Hi, I'd like us to build a small double cone mixer for dry powders and granules: a closed vessel that turns over and over to tumble its batch. The customers are food, supplement and drug makers who blend up to 50 litres or 50 kg at a time. Some of their powders arrive with soft lumps that tumbling alone doesn't break. A batch should be even within 20 minutes, on a timer, with the vessel no more than 60% full. Everything the powder touches must wipe clean. The rooms are dry, with no hosing, solvents or explosive dusts.

Operators pour from bags standing on the floor, so the mouth can't be higher than 1.4 m. They empty into open bins 440 mm high and about 400 across, which should roll under the outlet. Their caps and adapters are ISO 2852 clamp fittings for 101.6 mm tube (119 mm flange), so the outlet needs that face. One hand must open it, with under 150 N, but it must never open while the vessel turns. The vessel must stay put when the power goes. Each customer fences the machine in; opening the fence gate or any access door has to stop everything. It runs from a 400 V, 50 Hz, 16 A three-phase socket. It gets 1.85 m of wall, must pass an 800 mm doorway, and can't weigh more than 420 kg empty, because many sites are on upper floors.

We expect to sell 60 a year, and it has to cost us no more than €9,000 to build. We're an ordinary stainless equipment maker: welding, machining, sheet work and polishing in house, and subcontractors nearby for casting, forging, moulding, spinning, heat treatment and coating. Catalogue parts are fine wherever they fit.

---

**What the batch asks for**

Fifty litres at 60% full needs at least 83 L. Fifty kilograms is about 500 N, and at half fill its centre lies roughly 107 mm off the axis of a 252 mm radius drum, so lifting it takes some 52 Nm. Powder would stick to that wall at √(9.81/0.252) = 6.2 rad/s, or 60 rpm. I aim for a third of that, 20 rpm, so that it lifts and then rolls. Tumbling won't break the lumps, so a stirrer has to run inside, against the vessel's direction.

**Which way the cones point**

The usual double cone turns about a line across its belly. With my sizes, 230 mm blades on that line would pass the belly with under 10 mm to spare, while the sloping walls stood 277 mm from the axis. I lay the cones along the turning axis instead. The blades then sweep a plain cylinder with about 19 mm of clearance, and each trunnion meets the flat end of a cone, not the side of a thin drum. The price is a separate hopper and a saddle joint at the neck.

The band is 252 mm in inside radius and 280 mm long, which holds 56 L. The two 45° cones add 32 L, and the neck, hopper and outlet about 6 L. That gives roughly 94 L, sold in the 100 L class. The hopper's flanks slope at 42° or more.

**A stirrer held at one end**

A shaft through both trunnions would need a second set of seals in the powder and a hollow drive trunnion. I hold it from the left only, in a cartridge inside a hollow trunnion, on two ball bearings about 350 mm apart. Two lip seals run on a hardened, ground track in front of them. If one long blade jams, the drive's rated 130 Nm acts at about 200 mm, so 650 N. At the shoulder end of the keyway in the 28 mm hub seat, about 170 mm from the farther long blade, this gives about 60 MPa in bending and 33 MPa in torsion, 83 MPa together. That is a quarter of the 345 MPa or so at which even annealed 420 stainless yields. A stalling motor can give three times its rated torque, so about 250 MPa, which is still below yield.

All four blades are welded to one hub. It slides off the shaft and leaves through the 254 mm port. Its single bolt has a welded cap, and an O-ring seals each end of the hub, so no thread lies in powder.

**Two drives in 1.85 m**

Motors in line with the axis don't fit. The bearings stand 590 mm either side of the middle and the motors are 340 and 258 mm long: 1,778 mm before any gears. So the motors lie low in the pedestals, front to back, which still leaves the machine narrow enough for the doorway. Each drives up through a V-belt (125 to 150 mm), a 20:1 worm reducer and a chain.

The cost limit decides the rest. The same belt, pulleys and reducer serve both sides, and the driven sprocket alone sets the speed. The vessel gets 15:45 teeth, so 1.2 × 20 × 3 = 72 and 1,420 rpm becomes 19.7. The stirrer gets 15:15 and turns at 59 rpm.

The 1.5 kW motor gives about 520 Nm at the vessel after losses. The batch's 52 Nm and the stirrer's 130 Nm reaction take 182 Nm of that, which leaves ample margin for starting. The two-start worm has a lead angle of atan(3/20) = 8.5°, too steep to trust as a lock, so the main motor has a brake.

Chain pull on the 45-tooth sprocket is 520/0.1365 = 3.8 kN, 132 mm outside the bearing. On the 50 mm journal that is 41 MPa in bending and 21 MPa in torsion, or 55 MPa together, against a yield of about 200 MPa for 304. Fatigue at this journal's square shoulder and at the stirrer's keyway must still be worked out before release. The hollow left trunnion needs a 75 mm bearing. A 25.4 mm packer under the smaller right block brings both to the same axis height, so both pedestals share one top plate.

**Pedestals that an upper floor can carry**

Pedestals of 12 mm plate would weigh 147 kg each (1.64 m round, 0.95 m high), 294 kg before any machinery. Four 31.75 mm square tubes weigh 10 kg a pedestal. I weld these with shelves and plates in painted mild steel, and put 1.52 mm stainless only where it shows. A low box beam at the rear ties the pedestals and carries cables.

**Lid and outlet**

Four swing bolts pull the lid onto a 12.7 mm flange until metal meets metal. A 6 mm silicone cord in a 4.8 mm step is then squeezed by 20%, however hard the nuts are turned. A disc spring brakes the hinge, and the open lid leans on a rod at 120°.

For the outlet, a ball valve would leave a clear bore but hold powder round its ball. I choose a butterfly valve: a 95.2 mm disc in a 94.2 mm silicone seat. Socket heads would hold powder in the outflow, so the disc's two screws have smooth heads, each with a soft ring under its rim. The valve occupies the hopper's clamp ferrule, so its own spout ends in the same 119 mm flange. The body screws sit on a 129 mm circle, where their heads just pass that flange. Once tightened, a knob holds a pin in a hole at either end of the lever's quarter turn, so the valve can't open while the vessel turns. The lever can't swing up: it reaches 161 mm, and the hopper is only about 110 mm above the stem there. It opens downward, and its ball then hangs 566 mm below the turning axis. An axis 950 mm up would put the ball at 384 mm, inside a 440 mm bin, so I set the axis at 1,050 mm.

**Making sixty a year**

Sixty sets pay for little hard tooling. The band, neck and hopper halves are laser cut flat with their openings developed, then rolled. Cones are spun, which wants one thickness and a round knuckle. Flange, trunnions, cartridge, shaft and valve halves are turned, with fits left to a finishing cut, hone or grinder. Covers are laser cut and folded. Doors are punched with louvres, kept clear of the bends. Only the valve seat is moulded, in a simple two-part tool with slides for the stem holes.

Motors, reducers, pillow blocks, chains, belts, clamp, seals, switches and switchgear are bought.

**Putting it together**

The frames, beam, cladding and control box are welded first. The shell is welded next, then the trunnions are lined up and welded in, and the vessel is polished. The cartridge slides in from the left. Powder would lodge in the 1.2 mm gap round its nose, so that is filled flush with food-grade silicone from inside, and cut out and renewed whenever the cartridge is drawn. The paddles then go in through the neck. With motors, reducers and belts fitted, the vessel is lowered on, the blocks are bolted and the chains closed. Lid, valve, wiring, hoods and doors follow.

**Stopping it**

Emergency stop, both door switches, the gate switch and the overloads are in series ahead of the run relay and the jog button. The jog button drives the vessel only while held.

**Check against the brief**

- Fill: met, 50 L in about 94 L is 53%.
- Even in 20 minutes, and lumps broken: to be tested. The timer is fitted.
- Wipe-clean contact surfaces: missed in part. Vessel and blades are polished, the valve disc's screws have smooth, sealed heads and the gap round the cartridge's nose is filled, but the hub must come out for a full clean. Will the buyer accept lifting it out?
- Mouth height: met, 1,343 mm of the 1,400 mm allowed.
- Bin: met. The spout is 593 mm up, and the opened lever's ball hangs to 484 mm, so a 440 mm bin rolls under it with 44 mm to spare. The rear beam can stop a 400 mm bin about 33 mm short of centre, still well under the outlet.
- Clamp face: met. The valve's spout ends in the 119 mm flange, so caps and adapters fit with the valve in place.
- Valve force: to be tested; I estimate 80 to 110 N. The open disc and stem stand across the bore, so large lumps may hang there.
- Valve locked while turning: missed in part. The pin locks it, but only if the operator tightens the knob; no switch checks it. A trapped-key lock must hold the lever instead: its key comes free only with the valve locked shut, and the start and jog buttons must stay dead until that key is in their panel.
- Vessel held without power: met by the brake. The batch's 52 Nm is only 52/72 = 0.7 Nm at the motor, whose rated torque is 10 Nm. The order must say that the brake is spring-applied.
- Gate and doors stop both drives: met in normal running, once the site fits the gate switch to its fence. Each motor has a single contactor, so welded contacts would defeat it. A second contactor in series, checked by a safety relay, must cut both motors; the control box is full and must grow to take them.
- Supply: met, 2.6 kW of motors on a 16 A plug. With efficiency times power factor at 0.6, they draw 2,600/(√3 × 400 × 0.6) = 6.3 A.
- Wall length: missed in part. It is 1,642 mm over the handles with the doors shut, but each door swings about 530 mm out from its pedestal and needs clear floor there. Can the buyer's sites spare it for servicing?
- Doorway: met with the vessel upright, about 600 mm deep over buttons and glands for an 800 mm opening.
- Mass: not shown yet. I estimate about 380 kg against 420 kg, but the key locks, second contactor and larger box come on top. The total must be worked out again with them, and the first machine weighed.
- €9,000: not costed. The shared drive parts, painted hidden frames, catalogue units and small amount of hard tooling serve it. It must be priced before release.

Other trade-offs remain. The turning vessel has no guard of its own and relies on the fence. The start and jog buttons, now inside it, must move outside. Jogging is at full speed. The lid has no switch. It needs a trapped-key lock like the valve's, for start and jog alike.

**A vessel that could start on someone**

The two key locks, the second contactor with its safety relay and larger box, and the buttons outside the fence aren't in the model that follows. All of them hold up its release.

design.py (build123d, millimetres) builds the pieces and their assembly, and ends with product, the parts list, where each made piece names the folder of its shop programs. Its other words: bodies: what moves as one, the first standing still; joins: how the copies of a body hold; joints: a tree, each at 0 in the pose drawn; stops: copies that meet at the end of a range; couples: gears, screws, belts and cables; followers: pushed along until they touch; springs: their two ends; cables: drawn only; order: each copy with the way it comes from, and how far; show: about six seconds of the product at work; in_place: wound, tied or threaded where it sits; carries: the load of its use; yearly: how many are made in a year; spec: the ratings, loads, sizes and flows of such a product. Part 1 of 3:

FILE: design.py
"""Double cone powder mixer, 100 L: the vessel tumbles at 20 rpm while a stirrer turns against it at 60 rpm."""

import math
from functools import partial

from build123d import *


# Pedestals. Each has its own frame: origin on the floor at its middle, x away from the vessel.
PED_X, PED_W, PED_D, PED_H, AXIS_Z = 615, 280, 540, 950, 1050  # so high that the opened valve lever clears a 440 bin
HOOD_H = {1: 275, -1: 235}  # side 1 is the right one, which drives the vessel; side -1 drives the stirrer
SKIN, BEND_R, SEAM = 1.52, 2, 0.1  # cladding sheet, its inside radius, and the gap at a weld
FRAME_W, FRAME_D = PED_W - 2 * (SKIN + SEAM), PED_D - 2 * (SKIN + SEAM)
POST, POST_WALL, POST_R = 31.75, 3, 3
BASE_T, SHELF_T, TOP_T, PLATE_T, SLIDE_T, PACKER_T = 6.35, 12.7, 15.88, 7.94, 9.53, 25.4
BEAM_W, BEAM_H, BEAM_WALL, BEAM_R = 101.6, 76.2, 3, 4
BEAM_L = 2 * PED_X - FRAME_W
GUSSET, BEAM_CABLES = (100, 84), (196, 44)  # ties the beam to post and base; y and z of its cable way
SHAFT_SLOT, HOOD_PLAY = 84, 0.5  # the hood drops over the trunnion and the frame
HOOD_W, HOOD_D = PED_W + 2 * HOOD_PLAY, PED_D + 2 * HOOD_PLAY
HOOD_SCREW_X, HOOD_SCREW_DEPTH = 70, 14  # two screws at the rear
RIBBED_WASHERS = {5: (9, 5.3, 0.6), 6: (12, 6.1, 1.2), 8: (13, 8.4, 0.8)}  # lock the short screws: outside, bore and thickness
DOOR_W, DOOR_H, DOOR_DEEP, DOOR_Z, DOOR_GAP = 516, 872, 20, 498, 2
DOOR_SEAL_W, DOOR_SEAL_T = 8, 3  # the door squeezes it, and so keeps its latch tight
DOOR_X = PED_W / 2 + DOOR_DEEP
WINDOW = (FRAME_D - 2 * POST, 856)  # behind the door
LOUVRE, LOUVRE_PITCH, LOUVRE_COUNT, LOUVRE_Z = (80, 12, 6), (190, 34), (2, 14), 490
LATCH_Y, LATCH_Z, LATCH_HOLE, LATCH_FLATS = -222, 540, 19.2, 16.2
DOOR_HINGE_D, DOOR_HINGE_ZS = 12, (188, 808)
STUD_Y, STUD_Z = 180, 700  # earth studs on each door and its hinge post
BUTTON_HOLE = 22.3  # IEC 60947-5-1
BUTTONS = [(x, z) for z in (774, 724) for x in (-60, 0, 60)]  # emergency stop, vessel stop and start; stirrer stop and start, jog
TIMER_Z, TIMER_CUT = 858, (45, 92)  # IEC 61554 cut-out for 48 x 96
LABEL, LABEL_T, LABEL_Z, RIVET_PITCH = (144, 94), 0.76, 1097, (128, 78)
GLAND_Z, GLAND_HOLE, GLAND_XS = 120, 20.2, (-40, 40)  # for the mains cord and the gate switch's lead
SWITCH_AT, SWITCH_BODY, SWITCH_SCREWS = (90, 185), (90, 31, 30), 20  # door switch on the shelf, at the latch side
KEY_DEPTH, KEY_STRIP, KEY_SLOT = 20, (14, 2), (17, 5)  # its key, which the switch's cam grips; the mouth takes it 1.5 off centre
BOX_Y, BOX_Z, BOX_W, BOX_H, BOX_D, BOX_WALL, BOX_R, BOX_SCREWS = 170, 780, 200, 300, 120, 1.5, 4, (182, 282)  # control box in the right pedestal's rear wall
GEAR_PLATE, GEAR_T, GEAR_BOSS, GEAR_SCREWS, RAIL_YS, RAIL_L, RAIL_SCREWS = (190, 260), 3.04, 8, (172, 244), (62, -72), 180, 150
ENTRY, ENTRY_Z, ENTRY_PITCH = (140, 30), 72, 19  # cable entry in the box's floor
CABLE_DS = {"mains": 11, "panel": 11, "right door": 6, "left door": 6, "gate": 6, "main motor": 9, "stirrer motor": 9}
CABLE_X, CABLE_Y, CABLE_HOLE, CLIP_BORE, STRAP_D = -100, 195, 50, 27, 2.6  # cable way through the shelf, cable clips, and the doors' earth straps

# Drives: V-belt 125 : 150, worm 20 : 1, chain 15 : 45 to the vessel and 15 : 15 to the stirrer
UCP210 = dict(bore=50, height=57.15, foot=(60, 206, 21), bolts=159, slot=(25, 20), body=38, rim=62.5, short=19, long=32.6)
UCP215 = dict(bore=75, height=82.55, foot=(74, 275, 28), bolts=217, slot=(28, 25), body=50, rim=92, short=33.3, long=44.5)
BLOCKS, BEARING_X, GRUB_END, JOURNAL_PLAY = {1: UCP210, -1: UCP215}, -25, 7, 0.02
TOP_Z = AXIS_Z - UCP215["height"]
PACKER, PACKER_HOLE = (63.5, 210), 17.5  # under the smaller block
POST_L = TOP_Z - TOP_T - BASE_T
PITCH, ROLLER, TOOTH_W, CHAIN_W, SPROCKET_L, KEY_L = 19.05, 12.07, 10.7, 22.7, 35, 56  # chain ISO 606 12B-1; the large sprocket's hub is as long as its key
SMALL_TEETH, LARGE_TEETH, CHAIN_C = 15, 45, 21.5 * PITCH
IDLER_Z, IDLER_Y, IDLER_SLOT = 830, {1: 134.5, -1: 90.2}, (60, 180)  # on the slack strand, where it holds two spare pitches; it slides out to take up 3 % of wear
IDLER_RING, IDLER_SPACER, IDLER_BAR_H = (24, 16, 18.3), (30, 16.5, 10), 50
WORM_RATIO, WORM_CENTRES, REDUCER_FOOT, REDUCER_BOLTS = 20, 80, (170, 220, 20), (135, 180)
MODULE, WORM_R, WHEEL_R = 3, 20, 60
WORM_LEAD = 2 * MODULE * math.pi  # two starts, 40 teeth
WHEEL_Z = AXIS_Z - CHAIN_C
WORM_Z = WHEEL_Z - WORM_CENTRES
REDUCER_Z = WORM_Z - WORM_CENTRES
SHELF_Z = REDUCER_Z - SHELF_T
WHEEL_SHAFT_D, WHEEL_SHOULDER_X = 32, 77
CHAIN_X = WHEEL_SHOULDER_X + SPROCKET_L - TOOTH_W / 2  # the sprocket's hub lies against the shoulder
MOTOR_SHAFT_D, MOTOR_H, MOTOR_A, MOTOR_C, MOTOR_FOOT = 24, 90, 140, 56, 11  # IEC 60072 frame 90, form B3
MOTOR_B, MOTOR_L = {1: 125, -1: 100}, {1: 340, -1: 258}
SLIDE, SLIDE_Y, SLIDE_BOLTS, SLIDE_BOLTS_Y = (220, 290), -8.5, (190, 220), -5
BELT_FITTING, BELT_TAKE_UP = 26, 19  # ISO 155: the motor's travel up and down
JACK_X, JACK_Y, JACK_Z, JACK_LUG_W = -70, 150, 110, 30  # jack screw between shelf and slide; its lug's height over the motor shaft
MOTOR_PULLEY_D, WORM_PULLEY_D, BELT_C = 125, 150, 258.7  # pitch diameters, and the centres for a belt of 950
BELT_W, BELT_H, BELT_OVER, GROOVE_DEPTH, GROOVE_ANGLE = 9.7, 8, 2, 11, 38  # ISO 4183 section SPZ
RIM_W, PULLEY_L, PULLEY_HUB, PULLEY_SCREW = 16, 48, 54, 37
MOTOR_Z, SHOULDER_Y = WORM_Z - BELT_C, 112
BELT_Y = SHOULDER_Y + RIM_W / 2
KEYS = {24: (8, 7, 3), 28: (8, 7, 3), 32: (10, 8, 3), 50: (14, 9, 3.5)}  # DIN 6885: width, height, rise over the shaft
KEY_PLAY, KEY_X = 0.3, PED_X + CHAIN_X - (KEY_L - TOOTH_W) / 2
KEYWAY_PLAY = 0.1  # a hub's keyway is so much wider than its key, and slides on without filing

# Vessel. Its frame: origin at its middle, on the turning axis. Radii are inside.
WALL = 3.04
DRUM_R, BAND_X, CONE_END_R, KNUCKLE_R = 252, 140, 80, 6.5
CONE_H = DRUM_R - CONE_END_R  # 45 degrees; spun, with a round knuckle at the small end
OUTLET_R, HOPPER_Z = 48.7, 345
HOPPER_SWEEP = math.degrees(math.atan2(OUTLET_R, HOPPER_Z) + math.acos(DRUM_R / math.hypot(OUTLET_R, HOPPER_Z)))
BAND_SWEEP = 360 - 2 * HOPPER_SWEEP - 2 * math.degrees(SEAM / DRUM_R)
SLEEVE_D, SLEEVE_WALL, DUST_RING_D, DUST_RING_BORE, DUST_RING_T = 158.75, 3, 180, 154, 12
SLEEVE_X, SLEEVE_END = BAND_X + CONE_H + WALL, PED_X - PED_W / 2 - 5
TRUNNION_D, TRUNNION_X, SHAFT_CENTRE = 76.2, BAND_X + CONE_H - 5, 6
JOURNAL_Z = {side: PED_X + BEARING_X - size["short"] - 4 - TRUNNION_X for side, size in BLOCKS.items()}  # room to line the stirrer's sprocket up before the grub screws are set
DRIVE_TRUNNION_L, IDLE_TRUNNION_L = KEY_X + KEY_L / 2 + 6 - TRUNNION_X, 365

# Stirrer. Its shaft, seals and bearings are one cartridge, which slides out of the idle trunnion
TRUNNION_BORE, TRUNNION_MOUTH, MOUTH_Z = 64, 66, 327  # the mouth is wider, so that the O-ring passes the screw holes
TRUNNION_LAND, TRUNNION_RELIEF = 60, 64.4  # behind the land that carries the cartridge, the bore is eased where the sleeve disc's weld draws it in
LEAD_IN_L, LEAD_IN_ANGLE = 1.5, 20  # ISO 3601-2, at the land's vessel end; its edges are rounded in polishing
CARTRIDGE_L, CARTRIDGE_BORE, CARTRIDGE_SCREWS, CARTRIDGE_SCREW_HOLE = 379, 47.625, (338, 354), 8.4
NOSE_GROOVE_D, NOSE_GROOVE_Z, NOSE_GROOVE_W, THIN_CORD = 60.8, 2, 2.65, 2  # for an O-ring 60 x 2
TRACK_D, SEAL_D, SEAL_W = 40, 56, 8
BEARING_D, FRONT_BORE, FRONT_W, REAR_BORE, REAR_W = 55, 35, 10, 30, 13  # ball bearings 6907 and 6006
BEARING_SEAT, BEARING_TIGHT = BEARING_D - 0.01, 0.01  # M7 and k5: both rings turn under the load and are tight, so the bearings have C3 clearance
FRONT_Z, REAR_Z = 2 * SEAL_W + 2, CARTRIDGE_L - REAR_W
CIRCLIP_GROOVE, CIRCLIP_W, CIRCLIP_T = 28.6, 1.6, 1.5  # DIN 471
STIRRER_D, KEYED_D, SHAFT_PLAY, SHORT_KEY_L, SHAFT_THREAD = 41.275, 28, 0.03, 40, 26
SHAFT_TIP, SHAFT_SHOULDER, SPROCKET_SHOULDER, SHAFT_END = 90, 138, PED_X + WHEEL_SHOULDER_X, 737  # from the vessel's middle
SHAFT_KEYS = (SHAFT_TIP + SHAFT_SHOULDER) / 2, (SPROCKET_SHOULDER + SHAFT_END) / 2
LAND_D, LAND_L, CAP_L, CAP_HOLE = 37, 1.6, 10, 12.2  # an O-ring 37 x 2 lies round a land at each end of the hub, flush with the shaft
PADDLE_HUB, PADDLE_HUB_R, PADDLE_HUB_END, BLADE_X = 50.8, 3, -62, 40
BLADE_T, BLADE_ARM, BLADE_PITCH = 12.7, 46, 45
LONG_BLADE, SHORT_BLADE = (230, 110), (150, 80)  # reach and width

# Charging port
NECK_R, FLANGE_Z, FLANGE_T, LID_R, LID_T = 127, 280, 12.7, 145, 6.35
O_RING_D, O_RING_CORD, REBATE_DEPTH = 266, 6, 4.8
LID_Z = FLANGE_Z + FLANGE_T
LID_TOP = LID_Z + LID_T
BOLT_R, PIN_Z, PIN_D, PIN_HOLE, EAR_R, EAR_W = 162, 271, 10, 10.1, 175, 32
FORK_W, FORK_H, FORK_NOSE, FORK_SLOT, FORK_FLOOR, FORK_BACK, FORK_CORNER = 25.4, 28.575, 14, 12.5, 10.5, 14, 5
FORK_TOP, FORK_STEP = 1.5 * PIN_D, (LID_R + SEAM - BOLT_R, FLANGE_Z - PIN_Z)  # the cheeks rise past the flange's underside, where the bolt pulls on its pin
FORK_L = BOLT_R + FORK_NOSE - NECK_R - WALL - SEAM
BOLT_SWING = 90 + math.degrees(math.atan2(FORK_FLOOR, FORK_NOSE) - math.asin(5 / math.hypot(FORK_FLOOR, FORK_NOSE)))
HINGE_TURN, HINGE_R, HINGE_Z, HINGE_EYE, HINGE_HOLE, LID_OPEN = -45, 178, 320, 15, 12.4, 120
SPACER_D, SPACER_WALL, SPACER_L, WASHER_T, DISC_SPRING_H = 19.05, 3, 45, 2.5, 1.65
LUG_Y = SPACER_L / 2 + PLATE_T + WASHER_T
STOP_D, STOP_R, STOP_ANGLE, STOP_L = 9.525, 26, 240, 2 * (LUG_Y + PLATE_T)  # the opened lid leans on this rod
STOP_AT = Vector(STOP_R, 0).rotate(Axis.Z, STOP_ANGLE)
HANDLE_D, HANDLE_W, HANDLE_H, HANDLE_BEND, HANDLE_X = 7.938, 84, 50, 13, -85

# Discharge valve. Its frame: origin where the stem crosses the bore.
TUBE_D, FERRULE_D, FERRULE_RIM, FERRULE_L, BEAD_D, BEAD_R = 101.6, 119, 2.85, 21.5, 110, 1.587  # ISO 2852 clamp ferrule
FERRULE_BACK = FERRULE_RIM + (FERRULE_D - TUBE_D) / 2 * math.tan(math.radians(20))
GASKET_GAP, VALVE_TOP, BODY_D, BODY_OVER, BODY_UNDER, BODY_FLAT = 1.6, 35, 142, 19, 23, 65
CLAMP_Z = -HOPPER_Z - 2.3 - FERRULE_L - GASKET_GAP / 2
VALVE_Z = CLAMP_Z - GASKET_GAP / 2 - VALVE_TOP
SEAT_D, SEAT_BORE, SEAT_HALF, SEAT_SQUEEZE, SEAT_HOLE = 110, 94.2, 15, 2, 21
SPOUT_FLANGE, SPOUT_END, SPIGOT_D = 8, 52, SEAT_D - 0.2
BODY_SCREWS, BODY_SCREW_DEPTH, BODY_SCREW_HOLE = 129, 14, 5.5  # their heads pass the spout's clamp flange
DISC_D, DISC_T, DISC_RIM_R, DISC_SCREWS, DISC_SCREW_HOLE, DISC_SCREW_DEPTH, DISC_FLAT = 95.2, 3.04, 1.5, 60, 5.5, 7.3, 95.4
DISC_SEAL = (12, 8.1, 0.8)  # soft ring under the rim of a disc screw's head: outside, bore and thickness
STEM_HEAD, STEM_HEAD_L = 44, 20
STEM_D, STEM_NECK, STEM_SQUARE, HUB_SQUARE, STEM_CENTRE, STEM_BUSH = 21.85, 17.5, 13.85, 14, 3, (24, 22, 8)
BUSH_TIGHT = 0.08  # the bush's oversize before it is pressed in, which keeps it tight in the cold; its bore closes by as much
HUB_D, HUB_L, HUB_CHAMFER, COLLAR_D, COLLAR_L, HUB_BORE, HUB_BORE_L, LEVER_X = 34, 44, 1.5, 44, 18, 22.5, 24, 34
SPRING_D, SPRING_WIRE, SPRING_L = 21.7, 1.8, 16  # lifts the hub when the lock knob is slackened
LOCK_WASHER, KNOB_L, KNOB_PITCH, KNOB_TURNS, CLIP_GROOVE, CLIP_W = (24, 8.4, 2), 18.4, 1.25, 3.5, 5, 0.8  # an E-clip keeps the knob on
SPRING_SEAT, SQUARE_FROM, SQUARE_TO = BODY_FLAT + HUB_BORE_L - SPRING_L, BODY_FLAT + HUB_BORE_L - 2, BODY_FLAT + HUB_L - 2
KNOB_SEAT = BODY_FLAT + HUB_L + LOCK_WASHER[2]
CLIP_SEAT = KNOB_SEAT + KNOB_L + KNOB_PITCH * KNOB_TURNS
STEM_END = CLIP_SEAT + 4
STOP_PIN_R, STOP_PIN_D, STOP_PIN_HOLE, STOP_PIN_DEPTH, STOP_SLOT, STOP_SLOT_DEPTH = 18.5, 6, 5.97, 14, 6.4, 4.5  # limits the lever to a quarter turn
STOP_PIN_LOBE = 1.5 * STOP_PIN_D  # the collar swells round the pin, on its rear side
STOP_PIN_OUT, INDEX_DEPTH = 8, 8.5  # the lock knob drives the pin into a hole at either end of the slot
STOP_PIN_AT, INDEX_HOLES = Vector(STOP_PIN_R, 0).rotate(Axis.Z, -45), [Vector(STOP_PIN_R, 0).rotate(Axis.Z, turn) for turn in (-45, 45)]
LEVER_D, LEVER_L, LEVER_SOCKET, LEVER_THREAD, RELIEF_R, RELIEF_W = 14.287, 115, (14.5, 7), 11, 3.1, 2

BOTTOM, TOP = (Align.CENTER, Align.CENTER, Align.MIN), (Align.CENTER, Align.CENTER, Align.MAX)
SIDES = (1, -1)
X, Y, Z = Vector(1, 0, 0), Vector(0, 1, 0), Vector(0, 0, 1)


def turned(*outline, arc=360):
    """A round body about z, from its (radius, z) outline."""
    with BuildPart() as body:
        with BuildSketch(Plane.XZ):
            Polygon(*outline, align=None)
        revolve(axis=Axis.Z, revolution_arc=arc)
    return body.part


def ring(outside, bore, length):
    return turned((bore / 2, 0), (outside / 2, 0), (outside / 2, length), (bore / 2, length))


def channel(width, depth):
    """Section of a sheet folded to a U: the web's outside lies on y = 0, the legs point to -y."""
    with BuildSketch() as section:
        with Locations((0, -depth)):
            RectangleRounded(width, 2 * depth, BEND_R + SKIN)
            RectangleRounded(width - 2 * SKIN, 2 * depth - 2 * SKIN, BEND_R, mode=Mode.SUBTRACT)
        split(bisect_by=Plane.XZ.offset(depth), keep=Keep.BOTTOM)
    return section.sketch


def box_section(width, height, wall, radius, length):
    with BuildPart() as tube:
        with BuildSketch():
            RectangleRounded(width, height, radius)
            Rectangle(width - 2 * wall, height - 2 * wall, mode=Mode.SUBTRACT)
        extrude(amount=length)
    return tube.part


def keyed_bore(bore, screw_z):
    """What a hub loses for its shaft: the bore, a keyway along x, and an M8 set screw over the key."""
    width, _, rise = KEYS[bore]
    with BuildPart() as room:
        Cylinder(bore / 2, 120)
        Box(bore / 2 + rise + KEY_PLAY, width + KEYWAY_PLAY, 120, align=(Align.MIN, Align.CENTER, Align.CENTER))
        with BuildSketch(Plane.YZ), Locations((0, screw_z)):
            Circle(4)
        extrude(amount=60)
    return room.part


def make_key(shaft, length=KEY_L):
    """A parallel key where it lies in a shaft along z."""
    width, height, rise = KEYS[shaft]
    with BuildPart() as key:
        with BuildSketch(Plane.YZ.offset(shaft / 2 + rise)):
            SlotOverall(length, width, rotation=90)
        extrude(amount=-height)
    return key.part


# ---- Frames and cladding

def make_base_plate():
    with BuildPart() as plate:
        with BuildSketch():
            RectangleRounded(FRAME_W, FRAME_D, POST_R)
            with GridLocations(160, 400, 2, 2):
                Circle(7, mode=Mode.SUBTRACT)  # anchor holes
        extrude(amount=BASE_T)
    return plate.part


def make_post():
    return box_section(POST, POST, POST_WALL, POST_R, POST_L)


def make_cross_beam():
    return box_section(BEAM_W, BEAM_H, BEAM_WALL, BEAM_R, BEAM_L)


def make_gusset():
    """Stands on the base plate, in front of a rear post, and closes the beam's end."""
    with BuildPart() as gusset:
        with BuildSketch():
            with Locations((FRAME_D / 2 - POST - SEAM, BASE_T)):
                Rectangle(*GUSSET, align=(Align.MAX, Align.MIN))
            with Locations(BEAM_CABLES):
                Circle(CABLE_HOLE / 2, mode=Mode.SUBTRACT)
        extrude(amount=SHELF_T)
    return gusset.part


def make_motor_plate():
    with BuildPart() as plate:
        with BuildSketch():
            Rectangle(260, SHELF_Z - BASE_T, align=(Align.CENTER, Align.MIN))
            with Locations((0, MOTOR_Z + SLIDE_BOLTS_Y - BASE_T)), GridLocations(*SLIDE_BOLTS, 2, 2):
                Circle(4, mode=Mode.SUBTRACT)  # M8
        extrude(amount=SLIDE_T)
    return plate.part


def make_motor_slide():
    """Carries either motor; the jack screw moves it by its tab, and a socket reaches its bolts from the door."""
    with BuildPart() as slide:
        with BuildSketch():
            with Locations((0, SLIDE_Y)):
                RectangleRounded(*SLIDE, 8)
            with Locations((0, JACK_Z)):
                Rectangle(JACK_Y + JACK_LUG_W / 2, 36, align=(Align.MIN, Align.CENTER))
            with Locations([(SHOULDER_Y - MOTOR_C - b, 0) for b in (0, *MOTOR_B.values())]), GridLocations(0, MOTOR_A, 1, 2):
                Circle(4, mode=Mode.SUBTRACT)  # M8
            with Locations((0, SLIDE_BOLTS_Y + (BELT_TAKE_UP - BELT_FITTING) / 2)), GridLocations(*SLIDE_BOLTS, 2, 2):
                SlotCenterToCenter(BELT_FITTING + BELT_TAKE_UP, 9, rotation=90, mode=Mode.SUBTRACT)
        extrude(amount=SLIDE_T)
    return slide.part


def make_jack_lug():
    with BuildPart() as lug:
        with BuildSketch():
            with Locations((-MOTOR_H - JACK_X, 0)):
                Rectangle(34, JACK_LUG_W, align=(Align.MIN, Align.CENTER))
            Circle(5, mode=Mode.SUBTRACT)  # M10
        extrude(amount=SHELF_T)
    return lug.part


def make_shelf():
    with BuildPart() as shelf:
        with BuildSketch():
            Rectangle(FRAME_W, FRAME_D)
            with GridLocations(FRAME_W, FRAME_D, 2, 2):
                Rectangle(2 * (POST + SEAM), 2 * (POST + SEAM), mode=Mode.SUBTRACT)
            with Locations((0, BELT_Y)):
                RectangleRounded(176, RIM_W + 8, 8, mode=Mode.SUBTRACT)
            with Locations((CABLE_X, CABLE_Y)):
                Circle(CABLE_HOLE / 2, mode=Mode.SUBTRACT)
            with Locations((JACK_X, JACK_Y)):
                Circle(6.5, mode=Mode.SUBTRACT)
            with GridLocations(*REDUCER_BOLTS, 2, 2):
                Circle(6, mode=Mode.SUBTRACT)  # M12
            with Locations([(SWITCH_AT[0], side * SWITCH_AT[1]) for side in SIDES]), GridLocations(0, SWITCH_SCREWS, 1, 2):
                Circle(2, mode=Mode.SUBTRACT)  # M4
        extrude(amount=SHELF_T)
    return shelf.part

def make_top_plate():
    """One plate for both pedestals, so it has the hood's screw holes in both ends."""
    with BuildPart() as plate:
        with BuildSketch():
            RectangleRounded(FRAME_W, FRAME_D, POST_R)
            with Locations((CHAIN_X, 0)):
                RectangleRounded(34, 390, 8, mode=Mode.SUBTRACT)
            for block, thread in ((UCP210, 16), (UCP215, 20)):
                with Locations((BEARING_X, 0)), GridLocations(0, block["bolts"], 1, 2):
                    Circle(thread / 2, mode=Mode.SUBTRACT)
        extrude(amount=TOP_T)
        with GridLocations(2 * HOOD_SCREW_X, FRAME_D, 2, 2), Locations(Pos(0, 0, TOP_T / 2) * Rot(90, 0, 0)):
            Cylinder(3, 2 * HOOD_SCREW_DEPTH, mode=Mode.SUBTRACT)  # M6
    return plate.part


def make_bearing_packer():
    with BuildPart() as packer:
        with BuildSketch():
            Rectangle(*PACKER)
            with GridLocations(0, UCP210["bolts"], 1, 2):
                Circle(PACKER_HOLE / 2, mode=Mode.SUBTRACT)
        extrude(amount=PACKER_T)
    return packer.part

def make_idler_bar():
    with BuildPart() as bar:
        with BuildSketch():
            Rectangle(WINDOW[0] - 2 * SEAM, IDLER_BAR_H)
            with Locations((-sum(IDLER_SLOT) / 2, 0)):
                SlotCenterToCenter(IDLER_SLOT[1] - IDLER_SLOT[0], 17, mode=Mode.SUBTRACT)
        extrude(amount=SLIDE_T)
    return bar.part


def make_gear_plate():
    """Wired on the bench, then screwed into the control box."""
    with BuildPart() as plate:
        with BuildSketch():
            RectangleRounded(*GEAR_PLATE, 4)
            with GridLocations(*GEAR_SCREWS, 2, 2):
                Circle(2.75, mode=Mode.SUBTRACT)
            with Locations([(0, y) for y in RAIL_YS]), GridLocations(RAIL_SCREWS, 0, 2, 1):
                Circle(2.5, mode=Mode.SUBTRACT)  # M5
        extrude(amount=GEAR_T)
    return plate.part


def make_cladding(side):
    """Front, outer and rear wall of a pedestal."""
    with BuildPart() as skin:
        with BuildSketch(), Locations(Pos(PED_W / 2, 0) * Rot(0, 0, -90)):
            add(channel(PED_D, PED_W))
        extrude(amount=PED_H)
        with BuildSketch(Plane.YZ), Locations((0, DOOR_Z)):
            RectangleRounded(*WINDOW, 10)
        extrude(amount=PED_W, mode=Mode.SUBTRACT)
        if side > 0:
            with BuildSketch(Plane.XZ):
                with Locations(BUTTONS):
                    Circle(BUTTON_HOLE / 2)
                with Locations((0, TIMER_Z)):
                    Rectangle(*TIMER_CUT)
            extrude(amount=PED_D, mode=Mode.SUBTRACT)
            with BuildSketch(Plane.XZ):
                with Locations([(x, GLAND_Z) for x in GLAND_XS]):
                    Circle(GLAND_HOLE / 2)
                with Locations((0, BOX_Z)):
                    RectangleRounded(BOX_W + 2 * SEAM, BOX_H + 2 * SEAM, BOX_R)
            extrude(amount=-PED_D, mode=Mode.SUBTRACT)
    return skin.part


def make_inner_panel():
    with BuildPart() as panel:
        with BuildSketch():
            Rectangle(FRAME_D, PED_H, align=(Align.CENTER, Align.MIN))
            Rectangle(SHAFT_SLOT - 4, AXIS_Z - 20, align=(Align.CENTER, Align.MIN))  # closes the hood's slot
            with Locations((0, AXIS_Z)):
                Circle(SHAFT_SLOT / 2, mode=Mode.SUBTRACT)
            with Locations((FRAME_D / 2, 0)):
                Rectangle(2 * (BEAM_W + SEAM), 2 * (BEAM_H + SEAM), mode=Mode.SUBTRACT)
        extrude(amount=SKIN)
    return panel.part


def make_hood_wall(side):
    with BuildPart() as wall:
        with BuildSketch(), Locations(Pos(HOOD_W / 2, 0) * Rot(0, 0, -90)):
            add(channel(HOOD_D, HOOD_W))
        extrude(amount=HOOD_H[side])
        with BuildSketch(Plane.XZ), Locations((0, TOP_Z - TOP_T / 2 - PED_H)), GridLocations(2 * HOOD_SCREW_X, 0, 2, 1):
            Circle(4)
        extrude(amount=-side * PED_D, mode=Mode.SUBTRACT)
        if side > 0:
            with BuildSketch(Plane.XZ), Locations((0, LABEL_Z - PED_H)), GridLocations(*RIVET_PITCH, 2, 2):
                Circle(1.6)
            extrude(amount=PED_D, mode=Mode.SUBTRACT)
    return wall.part


def make_hood_top(side):
    """Top and inner wall of a hood, welded into the hood wall."""
    with BuildPart() as top:
        with BuildSketch(Plane.XZ):
            with Locations((HOOD_W / 2, HOOD_H[side])):
                add(channel(2 * HOOD_W, HOOD_H[side]))
        extrude(amount=FRAME_D / 2 + HOOD_PLAY, both=True)
        split(bisect_by=Plane.YZ.offset(FRAME_W / 2 + HOOD_PLAY), keep=Keep.BOTTOM)
        fillet(top.edges().filter_by(Axis.Z).group_by(Axis.X)[-1], BEND_R)
        with BuildSketch(Plane.YZ):
            SlotCenterToCenter(2 * (AXIS_Z - PED_H), SHAFT_SLOT, rotation=90)
        extrude(amount=-PED_W, mode=Mode.SUBTRACT)
    return top.part


def make_door(side):
    """Its outer face lies on z = 0, with y up."""
    length, width, height = LOUVRE
    with BuildPart() as louvre:
        with BuildSketch(Plane.YZ):
            Polygon((-width / 2, 0), (width / 2, 0), (-width / 2, height), align=None)
        extrude(amount=length / 2, both=True)
        with BuildSketch(Plane.XZ):
            Trapezoid(length, height, 45, align=(Align.CENTER, Align.MIN))
        extrude(amount=width, both=True, mode=Mode.INTERSECT)
    with BuildPart() as door:
        for plane, across, along in ((Plane.XZ, DOOR_W, DOOR_H), (Plane.YZ, DOOR_H, DOOR_W)):
            with BuildSketch(plane):
                add(channel(across, DOOR_DEEP - DOOR_GAP))
            extrude(amount=along / 2 - BEND_R - SKIN, both=True)
        with Locations((0, LOUVRE_Z - DOOR_Z)), GridLocations(*LOUVRE_PITCH, *LOUVRE_COUNT):
            add(louvre.part)
            with Locations((0, 0, -SKIN)):
                add(louvre.part, mode=Mode.SUBTRACT)
        with BuildSketch(), Locations((side * LATCH_Y, LATCH_Z - DOOR_Z)):
            Circle(LATCH_HOLE / 2)
            Rectangle(LATCH_FLATS, LATCH_HOLE, mode=Mode.INTERSECT)
        extrude(amount=-SKIN, mode=Mode.SUBTRACT)
    return door.part


def make_rating_plate():
    with BuildPart() as plate:
        with BuildSketch():
            RectangleRounded(*LABEL, 10)
            with GridLocations(*RIVET_PITCH, 2, 2):
                Circle(1.6, mode=Mode.SUBTRACT)
        extrude(amount=LABEL_T)
    return plate.part


# ---- Vessel

def make_band():
    with BuildPart(mode=Mode.PRIVATE) as drum:
        Cylinder(DRUM_R + WALL, 2 * (BAND_X - SEAM), BAND_SWEEP, rotation=(0, -90, -BAND_SWEEP / 2), align=(None, None, Align.CENTER))
        Cylinder(NECK_R, 2 * DRUM_R, align=BOTTOM, mode=Mode.SUBTRACT)
    with BuildPart() as band:
        thicken(drum.faces().filter_by(GeomType.CYLINDER).sort_by(SortBy.AREA)[-1], -WALL)
    return band.part


def make_neck():
    with BuildPart(mode=Mode.PRIVATE) as bore:
        Cylinder(NECK_R, FLANGE_Z, align=BOTTOM)
        Cylinder(DRUM_R + WALL + SEAM, 2 * DRUM_R, rotation=(0, 90, 0), mode=Mode.SUBTRACT)
    with BuildPart() as neck:
        thicken(bore.faces().filter_by(GeomType.CYLINDER).sort_by(lambda face: face.radius)[0], WALL)
    return neck.part


def make_side_cone():
    with BuildPart() as cone:
        with BuildSketch(Plane.XZ):
            with BuildLine():
                FilletPolyline((TRUNNION_D / 2 + SEAM, 0), (CONE_END_R, 0), (DRUM_R, CONE_H), radius=KNUCKLE_R)
                offset(amount=WALL, side=Side.RIGHT)
            make_face()
        revolve(axis=Axis.Z)
    return cone.part


def hopper_line(angle):
    """The straight line of the hopper that starts so many degrees up a side cone's rim: its two ends and its outward normal."""
    s, c, x = math.sin(math.radians(angle)), math.cos(math.radians(angle)), BAND_X - SEAM
    drop, flare = HOPPER_Z * c - DRUM_R, x**2 - OUTLET_R**2
    lean = (x * drop + OUTLET_R * math.sqrt(drop**2 + flare * s**2)) / flare
    mouth = Vector(lean, -s, 0).normalized() * OUTLET_R - Vector(0, 0, HOPPER_Z)
    return Vector(x, -DRUM_R * s, -DRUM_R * c), mouth, Vector(lean, -s, -c).normalized()


def make_hopper_half():
    """A flat triangle, tangent to the band, between two flanks that run from the cones' rims to the outlet."""
    lines = [hopper_line(HOPPER_SWEEP * i / 12) for i in range(13)]
    with BuildPart() as half:
        loft([Face(Wire.make_polygon([rim, mouth, mouth + out * WALL, rim + out * WALL])) for rim, mouth, out in lines])
        rim, mouth, out = lines[-1]
        extrude(Face(Wire.make_polygon([rim, mouth, (0, rim.Y, rim.Z)])), WALL, dir=out)
        split(bisect_by=Plane.XZ.offset(SEAM / 2))
        mirror(about=Plane.YZ)
    return half.part


def make_sleeve():
    return ring(SLEEVE_D, SLEEVE_D - 2 * SLEEVE_WALL, SLEEVE_END - SLEEVE_X)


def make_sleeve_disc():
    with BuildPart() as disc:
        add(ring(SLEEVE_D - 2 * (SLEEVE_WALL + SEAM), TRUNNION_D + 2 * SEAM, PLATE_T))
        with Locations(((SLEEVE_D + TRUNNION_D) / 4, 0)):
            Cylinder(4, PLATE_T, align=BOTTOM, mode=Mode.SUBTRACT)  # vents the sleeve while it is welded
    return disc.part


def make_dust_ring():
    return ring(DUST_RING_D, DUST_RING_BORE, DUST_RING_T)


def centre_hole(d, z):
    # for the lathe's tailstock
    return [(d / 2, z), (0, z - d / 2 * math.sqrt(3))]


def journal(side, length):
    """The drive trunnion steps down before its shoulder, to pass over the pillow block's foot."""
    r, shoulder, z = (BLOCKS[side]["bore"] - JOURNAL_PLAY) / 2, BLOCKS[side]["rim"] / 2, JOURNAL_Z[side]
    step = [(TRUNNION_D / 2, z - 15), (shoulder, z - 15), (shoulder, z)] if side > 0 else [(TRUNNION_D / 2, z)]
    return [*step, (r, z), (r, length - 1), (r - 1, length)]


def make_drive_trunnion():
    with BuildPart() as trunnion:
        add(turned((0, 0), (TRUNNION_D / 2, 0), *journal(1, DRIVE_TRUNNION_L), *centre_hole(SHAFT_CENTRE, DRIVE_TRUNNION_L)))
        with Locations((0, 0, KEY_X - TRUNNION_X)):
            add(make_key(UCP210["bore"]), mode=Mode.SUBTRACT)
    return trunnion.part


def trunnion_mouth():
    r = TRUNNION_MOUTH / 2
    return [(r + 0.5, IDLE_TRUNNION_L), (r, IDLE_TRUNNION_L - 1), (r, MOUTH_Z), (TRUNNION_RELIEF / 2, MOUTH_Z - 4)]


def trunnion_relief():
    """Its taper leads the O-ring onto the land."""
    return [(TRUNNION_RELIEF / 2, TRUNNION_LAND + 1), (TRUNNION_BORE / 2, TRUNNION_LAND)]


def trunnion_lead_in():
    """Leads the O-ring back onto the land when the cartridge has been pushed past its screw holes."""
    r = TRUNNION_BORE / 2
    return [(r + LEAD_IN_L * math.tan(math.radians(LEAD_IN_ANGLE)), 0), (r, LEAD_IN_L)]


def make_idle_trunnion():
    with BuildPart() as trunnion:
        add(turned(*trunnion_lead_in()[::-1], (TRUNNION_D / 2, 0), *journal(-1, IDLE_TRUNNION_L), *trunnion_mouth(), *trunnion_relief()))
        with BuildSketch(Plane.YZ), Locations([(0, z) for z in CARTRIDGE_SCREWS]):
            Circle(CARTRIDGE_SCREW_HOLE / 2)
        extrude(amount=TRUNNION_D, mode=Mode.SUBTRACT)
    return trunnion.part


# ---- Stirrer

def cartridge_outside():
    """The nose has more play, where the trunnion's weld draws its bore in."""
    nose, body, tail = (TRUNNION_BORE - 0.3) / 2, (TRUNNION_BORE - 0.1) / 2, (TRUNNION_MOUTH - 0.05) / 2
    return [(nose - 0.5, 0), (nose, 0.5), (nose, 20), (body, 21), (body, MOUTH_Z), (tail, MOUTH_Z + 3), (tail, CARTRIDGE_L)]


def cartridge_seats():
    """For the two seals and the front bearing."""
    return [(SEAL_D / 2 + 0.3, 0), (SEAL_D / 2, 1), (SEAL_D / 2, 2 * SEAL_W), (BEARING_SEAT / 2, 2 * SEAL_W), (BEARING_SEAT / 2, FRONT_Z + FRONT_W)]


def make_cartridge():
    bore, seat = CARTRIDGE_BORE / 2, BEARING_SEAT / 2
    with BuildPart() as cartridge:
        add(turned(*cartridge_outside()[::-1], *cartridge_seats(), (bore, FRONT_Z + FRONT_W), (bore, REAR_Z), (seat, REAR_Z), (seat, CARTRIDGE_L)))
        with Locations((0, 0, NOSE_GROOVE_Z)):
            add(ring(TRUNNION_D, NOSE_GROOVE_D, NOSE_GROOVE_W), mode=Mode.SUBTRACT)
        with BuildSketch(Plane.YZ), Locations([(0, z) for z in CARTRIDGE_SCREWS]):
            Circle(4)  # M8
        extrude(amount=TRUNNION_D, mode=Mode.SUBTRACT)
    return cartridge.part


def shaft_paddle_end():
    r = (KEYED_D - SHAFT_PLAY) / 2
    return [(r - 1, SHAFT_TIP), (r, SHAFT_TIP + 1), (r, SHAFT_SHOULDER), (LAND_D / 2, SHAFT_SHOULDER), (LAND_D / 2, SHAFT_SHOULDER + LAND_L)]


def shaft_drive_end(stock=0):
    """Sprocket seat, bearing seats, and the seals' track with its lead-in; stock is left on what is ground."""
    r, front, rear = (KEYED_D - SHAFT_PLAY) / 2, TRUNNION_X + FRONT_Z, TRUNNION_X + REAR_Z - 1
    rear_r, front_r, track_r = (d / 2 + stock for d in (REAR_BORE + BEARING_TIGHT, FRONT_BORE + BEARING_TIGHT, TRACK_D))
    return [(r - 1, SHAFT_END), (r, SHAFT_END - 1), (r, SPROCKET_SHOULDER), (rear_r, SPROCKET_SHOULDER), (rear_r, rear), (FRONT_BORE / 2 - 0.5, rear), (FRONT_BORE / 2 - 0.5, front + FRONT_W + 2),
            (front_r, front + FRONT_W + 1), (front_r, front), (TRACK_D / 2 - 0.7, front), (track_r, front - 2), (track_r, TRUNNION_X - 3)]


def make_stirrer_shaft():
    """Along z, which is 0 at the middle of the vessel and points to the sprocket."""
    r = STIRRER_D / 2
    with BuildPart() as shaft:
        add(turned((0, SHAFT_TIP), *shaft_paddle_end(), (r, SHAFT_SHOULDER + LAND_L), (r, TRUNNION_X - 3), *shaft_drive_end()[::-1], *centre_hole(SHAFT_CENTRE, SHAFT_END)))
        with Locations((0, 0, TRUNNION_X + CARTRIDGE_L)):
            add(ring(STIRRER_D, CIRCLIP_GROOVE, CIRCLIP_W), mode=Mode.SUBTRACT)
        with Locations([(0, 0, z) for z in SHAFT_KEYS]):
            add(make_key(KEYED_D, SHORT_KEY_L), mode=Mode.SUBTRACT)
        with Locations((0, 0, SHAFT_TIP)):
            Cylinder(6, SHAFT_THREAD, align=BOTTOM, mode=Mode.SUBTRACT)  # M12
    return shaft.part


def make_paddle_hub():
    """Carries all four blades, and comes out through the port with them."""
    width, _, rise = KEYS[KEYED_D]
    with BuildPart() as hub:
        with BuildSketch(Plane.XY.offset(PADDLE_HUB_END)):
            RectangleRounded(PADDLE_HUB, PADDLE_HUB, PADDLE_HUB_R)
            Circle(KEYED_D / 2, mode=Mode.SUBTRACT)
            Rectangle(KEYED_D / 2 + rise + KEY_PLAY, width + KEYWAY_PLAY, align=(Align.MIN, Align.CENTER), mode=Mode.SUBTRACT)
        extrude(amount=SHAFT_SHOULDER - PADDLE_HUB_END)
    return hub.part


def cap_spigot():
    r = KEYED_D / 2 - 0.1
    return [(r - 1, -12), (r, -11), (r, 0), (LAND_D / 2, 0), (LAND_D / 2, LAND_L)]


def cap_dome():
    return [(12, CAP_L), (STIRRER_D / 2, CAP_L - 4)]


def make_paddle_cap():
    """Welded tight under the bolt's head, so that no thread lies in the powder."""
    return turned((CAP_HOLE / 2, cap_spigot()[0][1]), *cap_spigot(), (STIRRER_D / 2, LAND_L), *cap_dome()[::-1], (CAP_HOLE / 2, CAP_L))


def make_blade(reach, width):
    tip = reach - PADDLE_HUB / 2
    with BuildPart() as blade:
        with BuildSketch() as outline:
            Rectangle(tip, BLADE_ARM, align=(Align.MIN, Align.CENTER))
            with Locations((tip, 0)):
                Rectangle(55, width, align=(Align.MAX, Align.CENTER))
            fillet(outline.vertices().filter_by_position(Axis.X, 1, tip), 8)
        extrude(amount=BLADE_T / 2, both=True)
    return blade.part


# ---- Charging port

def make_neck_flange():
    step = FLANGE_T - REBATE_DEPTH  # the O-ring is stretched over the spigot, which stops the lid
    return turned((NECK_R, 0), (LID_R, 0), (LID_R, step), (O_RING_D / 2, step), (O_RING_D / 2, FLANGE_T), (NECK_R, FLANGE_T))


def make_lid():
    with BuildPart() as lid:
        with BuildSketch():
            Circle(LID_R)
            for turn in (0, 90):
                RectangleRounded(2 * EAR_R, EAR_W, 5, rotation=turn)
            with PolarLocations(BOLT_R + 15, 4):
                SlotCenterToCenter(30, 11, mode=Mode.SUBTRACT)
        extrude(amount=LID_T)
    return lid.part


def make_fork():
    """About its pin. Its step takes the flange's rim; the bolt swings out until it lies on the slot's floor."""
    with BuildPart() as fork:
        with BuildSketch(Plane.XZ):
            with Locations((FORK_NOSE, FORK_TOP)):
                Rectangle(FORK_L, FORK_H, align=Align.MAX)
            with Locations(FORK_STEP):
                Rectangle(FORK_L, FORK_H, align=(Align.MAX, Align.MIN), mode=Mode.SUBTRACT)
        extrude(amount=FORK_W / 2, both=True)
        with BuildSketch(Plane.XY.offset(-FORK_FLOOR)), Locations((FORK_BACK, 0)):
            RectangleRounded(4 * FORK_BACK, FORK_SLOT, FORK_CORNER)
        extrude(amount=FORK_H, mode=Mode.SUBTRACT)
        Cylinder(PIN_HOLE / 2, FORK_W, rotation=(90, 0, 0), mode=Mode.SUBTRACT)
    return fork.part


def make_hinge_lug():
    """About the hinge; it reaches under the flange to the neck."""
    neck = math.sqrt((NECK_R + WALL) ** 2 - LUG_Y**2) + SEAM - HINGE_R
    rim, under = LID_R + 1 - HINGE_R, FLANGE_Z - HINGE_Z
    with BuildPart() as lug:
        with BuildSketch():
            Polygon((neck, under), (neck, under - 20), (-20, under - 20), (HINGE_EYE, 0), (-HINGE_EYE, 0), (rim, -24), (rim, under), align=None)
            Circle(HINGE_EYE)
            Circle(HINGE_HOLE / 2, mode=Mode.SUBTRACT)
            with Locations(STOP_AT):
                Circle(STOP_D / 2 + 0.15, mode=Mode.SUBTRACT)
        extrude(amount=PLATE_T)
    return lug.part


def make_lid_arm():
    """About the hinge; its tail meets the stop rod when the lid is open."""
    foot = LID_TOP - HINGE_Z
    tail = STOP_ANGLE + LID_OPEN + math.degrees(math.asin(STOP_D / STOP_R))
    with BuildPart() as arm:
        with BuildSketch():
            Polygon((-85, foot), (-40, foot), (0, -HINGE_EYE), (0, HINGE_EYE), (-85, foot + 8), align=None)
            Circle(HINGE_EYE)
            with PolarLocations(STOP_R / 2, 1, tail):
                SlotCenterToCenter(STOP_R, STOP_D)
            Circle(HINGE_HOLE / 2, mode=Mode.SUBTRACT)
        extrude(amount=PLATE_T)
    return arm.part


def make_hinge_spacer():
    return ring(SPACER_D, SPACER_D - 2 * SPACER_WALL, SPACER_L)


def make_stop_rod():
    with BuildPart() as rod:
        Cylinder(STOP_D / 2, STOP_L)
    return rod.part

def make_lid_handle():
    with BuildPart() as handle:
        with BuildLine(Plane.YZ):
            FilletPolyline((-HANDLE_W / 2, 0), (-HANDLE_W / 2, HANDLE_H), (HANDLE_W / 2, HANDLE_H), (HANDLE_W / 2, 0), radius=HANDLE_BEND)
        with BuildSketch(), Locations((0, -HANDLE_W / 2)):
            Circle(HANDLE_D / 2)
        sweep()
    return handle.part


# ---- Discharge valve

def gasket_bead():
    with BuildPart() as bead:
        Torus(BEAD_D / 2, BEAD_R)
    return bead.part


def stop_slot():
    return SlotArc(Edge.make_circle(STOP_PIN_R, start_angle=-45, end_angle=45), STOP_SLOT, mode=Mode.PRIVATE)

def make_valve_body():
    r, tube, ferrule = BODY_D / 2, TUBE_D / 2, FERRULE_D / 2
    with BuildPart() as body:
        add(turned((SEAT_D / 2, -BODY_UNDER), (r, -BODY_UNDER), (r, BODY_OVER), (tube, BODY_OVER), (tube, VALVE_TOP - FERRULE_BACK), (ferrule, VALVE_TOP - FERRULE_RIM),
                   (ferrule, VALVE_TOP), (OUTLET_R, VALVE_TOP), (OUTLET_R, SEAT_HALF), (SEAT_D / 2, SEAT_HALF)))
        with Locations((0, 0, VALVE_TOP)):
            add(gasket_bead(), mode=Mode.SUBTRACT)
        Box(2 * BODY_FLAT, BODY_D, 2 * VALVE_TOP, mode=Mode.INTERSECT)
        Cylinder(STEM_BUSH[0] / 2, BODY_D, rotation=(0, 90, 0), mode=Mode.SUBTRACT)
        with BuildSketch(Plane.YZ.offset(BODY_FLAT)):
            add(stop_slot())
        extrude(amount=-STOP_SLOT_DEPTH, mode=Mode.SUBTRACT)
        with BuildSketch(Plane.YZ.offset(BODY_FLAT)), Locations(INDEX_HOLES):
            Circle(STOP_SLOT / 2)
        extrude(amount=-INDEX_DEPTH, mode=Mode.SUBTRACT)
        with Locations((0, 0, -BODY_UNDER)), PolarLocations(BODY_SCREWS / 2, 4, 45):
            Cylinder(2.5, BODY_SCREW_DEPTH, align=BOTTOM, mode=Mode.SUBTRACT)  # M5
    return body.part


def make_valve_spout():
    """The lower body half: its spigot squeezes the seat, its clamp flange takes caps and adapters."""
    r, tube, ferrule, spigot, under = BODY_D / 2, TUBE_D / 2, FERRULE_D / 2, SPIGOT_D / 2, -BODY_UNDER - SPOUT_FLANGE
    with BuildPart() as spout:
        add(turned((OUTLET_R, -SPOUT_END), (ferrule, -SPOUT_END), (ferrule, FERRULE_RIM - SPOUT_END), (tube, FERRULE_BACK - SPOUT_END), (tube, under), (r, under),
                   (r, -BODY_UNDER), (spigot, -BODY_UNDER), (spigot, -SEAT_HALF), (OUTLET_R, -SEAT_HALF)))
        with Locations((0, 0, -SPOUT_END)):
            add(gasket_bead(), mode=Mode.SUBTRACT)
        with PolarLocations(BODY_SCREWS / 2, 4, 45):
            Cylinder(BODY_SCREW_HOLE / 2, SPOUT_END, align=TOP, mode=Mode.SUBTRACT)
    return spout.part


def seat_bore():
    end = SEAT_HALF + SEAT_SQUEEZE
    return [(OUTLET_R, end), (SEAT_BORE / 2, 4), (SEAT_BORE / 2, -4), (OUTLET_R, -end)]


def make_valve_seat():
    """As moulded; the chamfers leave room for the rubber that the spout squeezes."""
    r, end = SEAT_D / 2, SEAT_HALF + SEAT_SQUEEZE
    with BuildPart() as seat:
        add(turned(*seat_bore(), (r - 4.9, -end), (r, 6 - end), (r, end - 6), (r - 4.9, end)))
        Cylinder(SEAT_HOLE / 2, BODY_D, rotation=(0, 90, 0), mode=Mode.SUBTRACT)
    return seat.part


def make_valve_disc():
    with BuildPart() as disc:
        Cylinder(DISC_D / 2, DISC_T, align=BOTTOM)
        fillet(disc.edges().filter_by(GeomType.CIRCLE), DISC_RIM_R)
        with GridLocations(DISC_SCREWS, 0, 2, 1):
            Cylinder(DISC_SCREW_HOLE / 2, DISC_T, align=BOTTOM, mode=Mode.SUBTRACT)
    return disc.part


def stem_shank():
    r, neck = STEM_D / 2, STEM_NECK / 2
    return [(neck - 1, SQUARE_TO), (neck, SQUARE_TO - 1), (neck, SPRING_SEAT), (r, SPRING_SEAT), (r, -BODY_FLAT), (STEM_HEAD / 2, -BODY_FLAT)]


def make_valve_stem():
    """Along z. The disc nests in the flat at -y; the lock knob draws head and lever hub against the body."""
    head = -BODY_FLAT - STEM_HEAD_L
    with BuildPart() as stem:
        add(turned((0, head), (STEM_HEAD / 2, head), *stem_shank()[::-1], (4, SQUARE_TO), (4, STEM_END - 1), (3, STEM_END), *centre_hole(STEM_CENTRE, STEM_END)))
        with Locations((0, 0, CLIP_SEAT)):
            add(ring(STEM_D, CLIP_GROOVE, CLIP_W), mode=Mode.SUBTRACT)
        with BuildSketch(Plane.XZ.offset(-DISC_T / 2)):
            Circle(DISC_FLAT / 2)
        extrude(amount=STEM_D, mode=Mode.SUBTRACT)
        with BuildSketch(Plane.XY.offset(SQUARE_FROM)):
            Circle(STEM_D)
            Rectangle(STEM_SQUARE, STEM_SQUARE, mode=Mode.SUBTRACT)
        extrude(amount=SQUARE_TO - SQUARE_FROM, mode=Mode.SUBTRACT)
        with BuildSketch(Plane.XZ.offset(-DISC_T / 2)), GridLocations(0, DISC_SCREWS, 1, 2):
            Circle(2.5)  # M5, blind, so that no powder passes
        extrude(amount=-DISC_SCREW_DEPTH, mode=Mode.SUBTRACT)
    return stem.part


def collar_outline():
    return Wire(loop([(Vector(), COLLAR_D / 2), (STOP_PIN_AT, STOP_PIN_LOBE)]))


def make_lever_hub():
    with BuildPart() as hub:
        Cylinder(HUB_D / 2, HUB_L, align=BOTTOM)
        chamfer(hub.edges().sort_by(Axis.Z)[-1], HUB_CHAMFER)
        extrude(Face(collar_outline()), COLLAR_L)
        Cylinder(HUB_BORE / 2, HUB_BORE_L, align=BOTTOM, mode=Mode.SUBTRACT)
        Box(HUB_SQUARE, HUB_SQUARE, HUB_L, align=BOTTOM, mode=Mode.SUBTRACT)
        with Locations(STOP_PIN_AT):
            Cylinder(STOP_PIN_HOLE / 2, STOP_PIN_DEPTH, align=BOTTOM, mode=Mode.SUBTRACT)
        with BuildSketch(Plane.YZ.offset(-HUB_D / 2)), Locations((0, LEVER_X)):
            Circle(LEVER_SOCKET[0] / 2)
        extrude(amount=LEVER_SOCKET[1], mode=Mode.SUBTRACT)
    return hub.part


def make_lever_spring():
    return ring(SPRING_D, SPRING_D - 2 * SPRING_WIRE, SPRING_L)


def make_lever():
    r, start, end = LEVER_D / 2, -LEVER_SOCKET[1], LEVER_L + LEVER_THREAD
    return turned((0, start), (r, start), (r, LEVER_L), (RELIEF_R, LEVER_L), (RELIEF_R, LEVER_L + RELIEF_W), (4, LEVER_L + RELIEF_W), (4, end - 1), (3, end), (0, end))


# ---- Drives

def pulley_groove(pitch_d):
    rim, floor = pitch_d / 2 + BELT_OVER, BELT_W / 2 - GROOVE_DEPTH * math.tan(math.radians(GROOVE_ANGLE / 2))
    return [(rim, (RIM_W - BELT_W) / 2), (rim - GROOVE_DEPTH, RIM_W / 2 - floor), (rim - GROOVE_DEPTH, RIM_W / 2 + floor), (rim, (RIM_W + BELT_W) / 2)]


def make_pulley(pitch_d):
    rim, hub = pitch_d / 2 + BELT_OVER, PULLEY_HUB / 2
    with BuildPart() as pulley:
        add(turned((0, 0), (rim, 0), *pulley_groove(pitch_d), (rim, RIM_W), (hub, RIM_W), (hub, PULLEY_L - 1), (hub - 1, PULLEY_L), (0, PULLEY_L)))
        add(keyed_bore(MOTOR_SHAFT_D, PULLEY_SCREW), mode=Mode.SUBTRACT)
    return pulley.part


def loop(wheels, outward=0):
    """The run of a belt or chain round its wheels, (centre, radius) in anticlockwise order: an arc on each, then a strand to the next."""
    wheels = [(centre, r + outward) for centre, r in wheels]
    pairs = list(zip(wheels, wheels[1:] + wheels[:1]))
    out = [(b - a).normalized().rotate(Axis.Z, -math.degrees(math.acos((ra - rb) / (b - a).length))) for (a, ra), (b, rb) in pairs]
    return [edge for i, ((a, ra), (b, rb)) in enumerate(pairs) for edge in (
        Edge.make_tangent_arc(a + out[i - 1] * ra, Z.cross(out[i - 1]), a + out[i] * ra), Edge.make_line(a + out[i] * ra, b + out[i] * rb))]


def make_belt():
    # the section of the bent belt all round
    with BuildPart() as belt:
        with BuildSketch(Plane.XZ), Locations((-MOTOR_PULLEY_D / 2 - BELT_OVER + BELT_H / 2, 0)):
            Trapezoid(BELT_W, BELT_H, 90 - GROOVE_ANGLE / 2, rotation=-90)
        sweep(path=Wire(loop([(Vector(), MOTOR_PULLEY_D / 2), (X * BELT_C, WORM_PULLEY_D / 2)])))
    return belt.part


def pitch_radius(teeth):
    return PITCH / 2 / math.sin(math.pi / teeth)


def make_sprocket(teeth, bore, hub, length=SPROCKET_L, turn=0):
    # straight flanks, and gaps a little deeper than those of ISO 606
    with BuildPart() as sprocket:
        with BuildSketch():
            Circle(pitch_radius(teeth) + 4.5)
            with PolarLocations(pitch_radius(teeth), teeth, turn):
                SlotCenterToCenter(2, ROLLER + 0.5, mode=Mode.SUBTRACT)
                Polygon((0, -6), (6, -9.5), (6, 9.5), (0, 6), align=None, mode=Mode.SUBTRACT)
        extrude(amount=TOOTH_W / 2, both=True)
        Cylinder(hub / 2, length - TOOTH_W / 2, align=BOTTOM)
        if bore in KEYS:
            add(keyed_bore(bore, length / 2), mode=Mode.SUBTRACT)
        else:
            Cylinder(bore / 2, 2 * length, mode=Mode.SUBTRACT)
    return sprocket.part


def chain_wheels(side):
    """Drive sprocket, driven sprocket and idler: x points up, y to the slack strand."""
    small = pitch_radius(SMALL_TEETH)
    return [(Vector(), small), (X * CHAIN_C, pitch_radius(LARGE_TEETH) if side > 0 else small), (Vector(IDLER_Z - WHEEL_Z, IDLER_Y[side]), small)]


def rollers(side):
    """The rollers on each arc and strand of a chain; one lies at the bottom of the drive sprocket."""
    edges, places = loop(chain_wheels(side)), []
    pitches = [edge.length / (PITCH if edge.geom_type == GeomType.LINE else 2 * edge.radius * math.asin(PITCH / 2 / edge.radius)) for edge in edges]
    first = edges[0].param_at_point(X * -edges[0].radius) * pitches[0]
    for edge, count in zip(edges, pitches):
        places.append([edge @ ((first % 1 + i) / count) for i in range(math.ceil(count - first % 1))])
        first -= count
    return places


def tooth_turn(side, wheel):
    gap = rollers(side)[2 * wheel][0] - chain_wheels(side)[wheel][0]
    return math.degrees(math.atan2(gap.Y, gap.X))


def make_chain(side):
    # rollers and pins between two unbroken side plates
    with BuildPart() as chain:
        with BuildSketch(Plane.XY.offset(5.84), Plane.XY.offset(-9.66)):
            make_face(loop(chain_wheels(side), 8))
            make_face(loop(chain_wheels(side), -8), mode=Mode.SUBTRACT)
        extrude(amount=3.82)
        with Locations(sum(rollers(side), [])):
            Cylinder(ROLLER / 2, 2 * 5.84)
            Cylinder(2.86, CHAIN_W)
    return chain.part


def make_unit_shaft(d, inside, outside):
    """Shaft of a motor or reducer with its key; the shoulder lies at z = 0."""
    with BuildPart() as shaft:
        add(turned((0, -inside), (d / 2 + 3, -inside), (d / 2 + 3, 0), (d / 2, 0), (d / 2, outside - 1), (d / 2 - 1, outside), (0, outside)))
        with Locations((0, 0, outside / 2)):
            add(make_key(d, outside - 8))
    return shaft.part
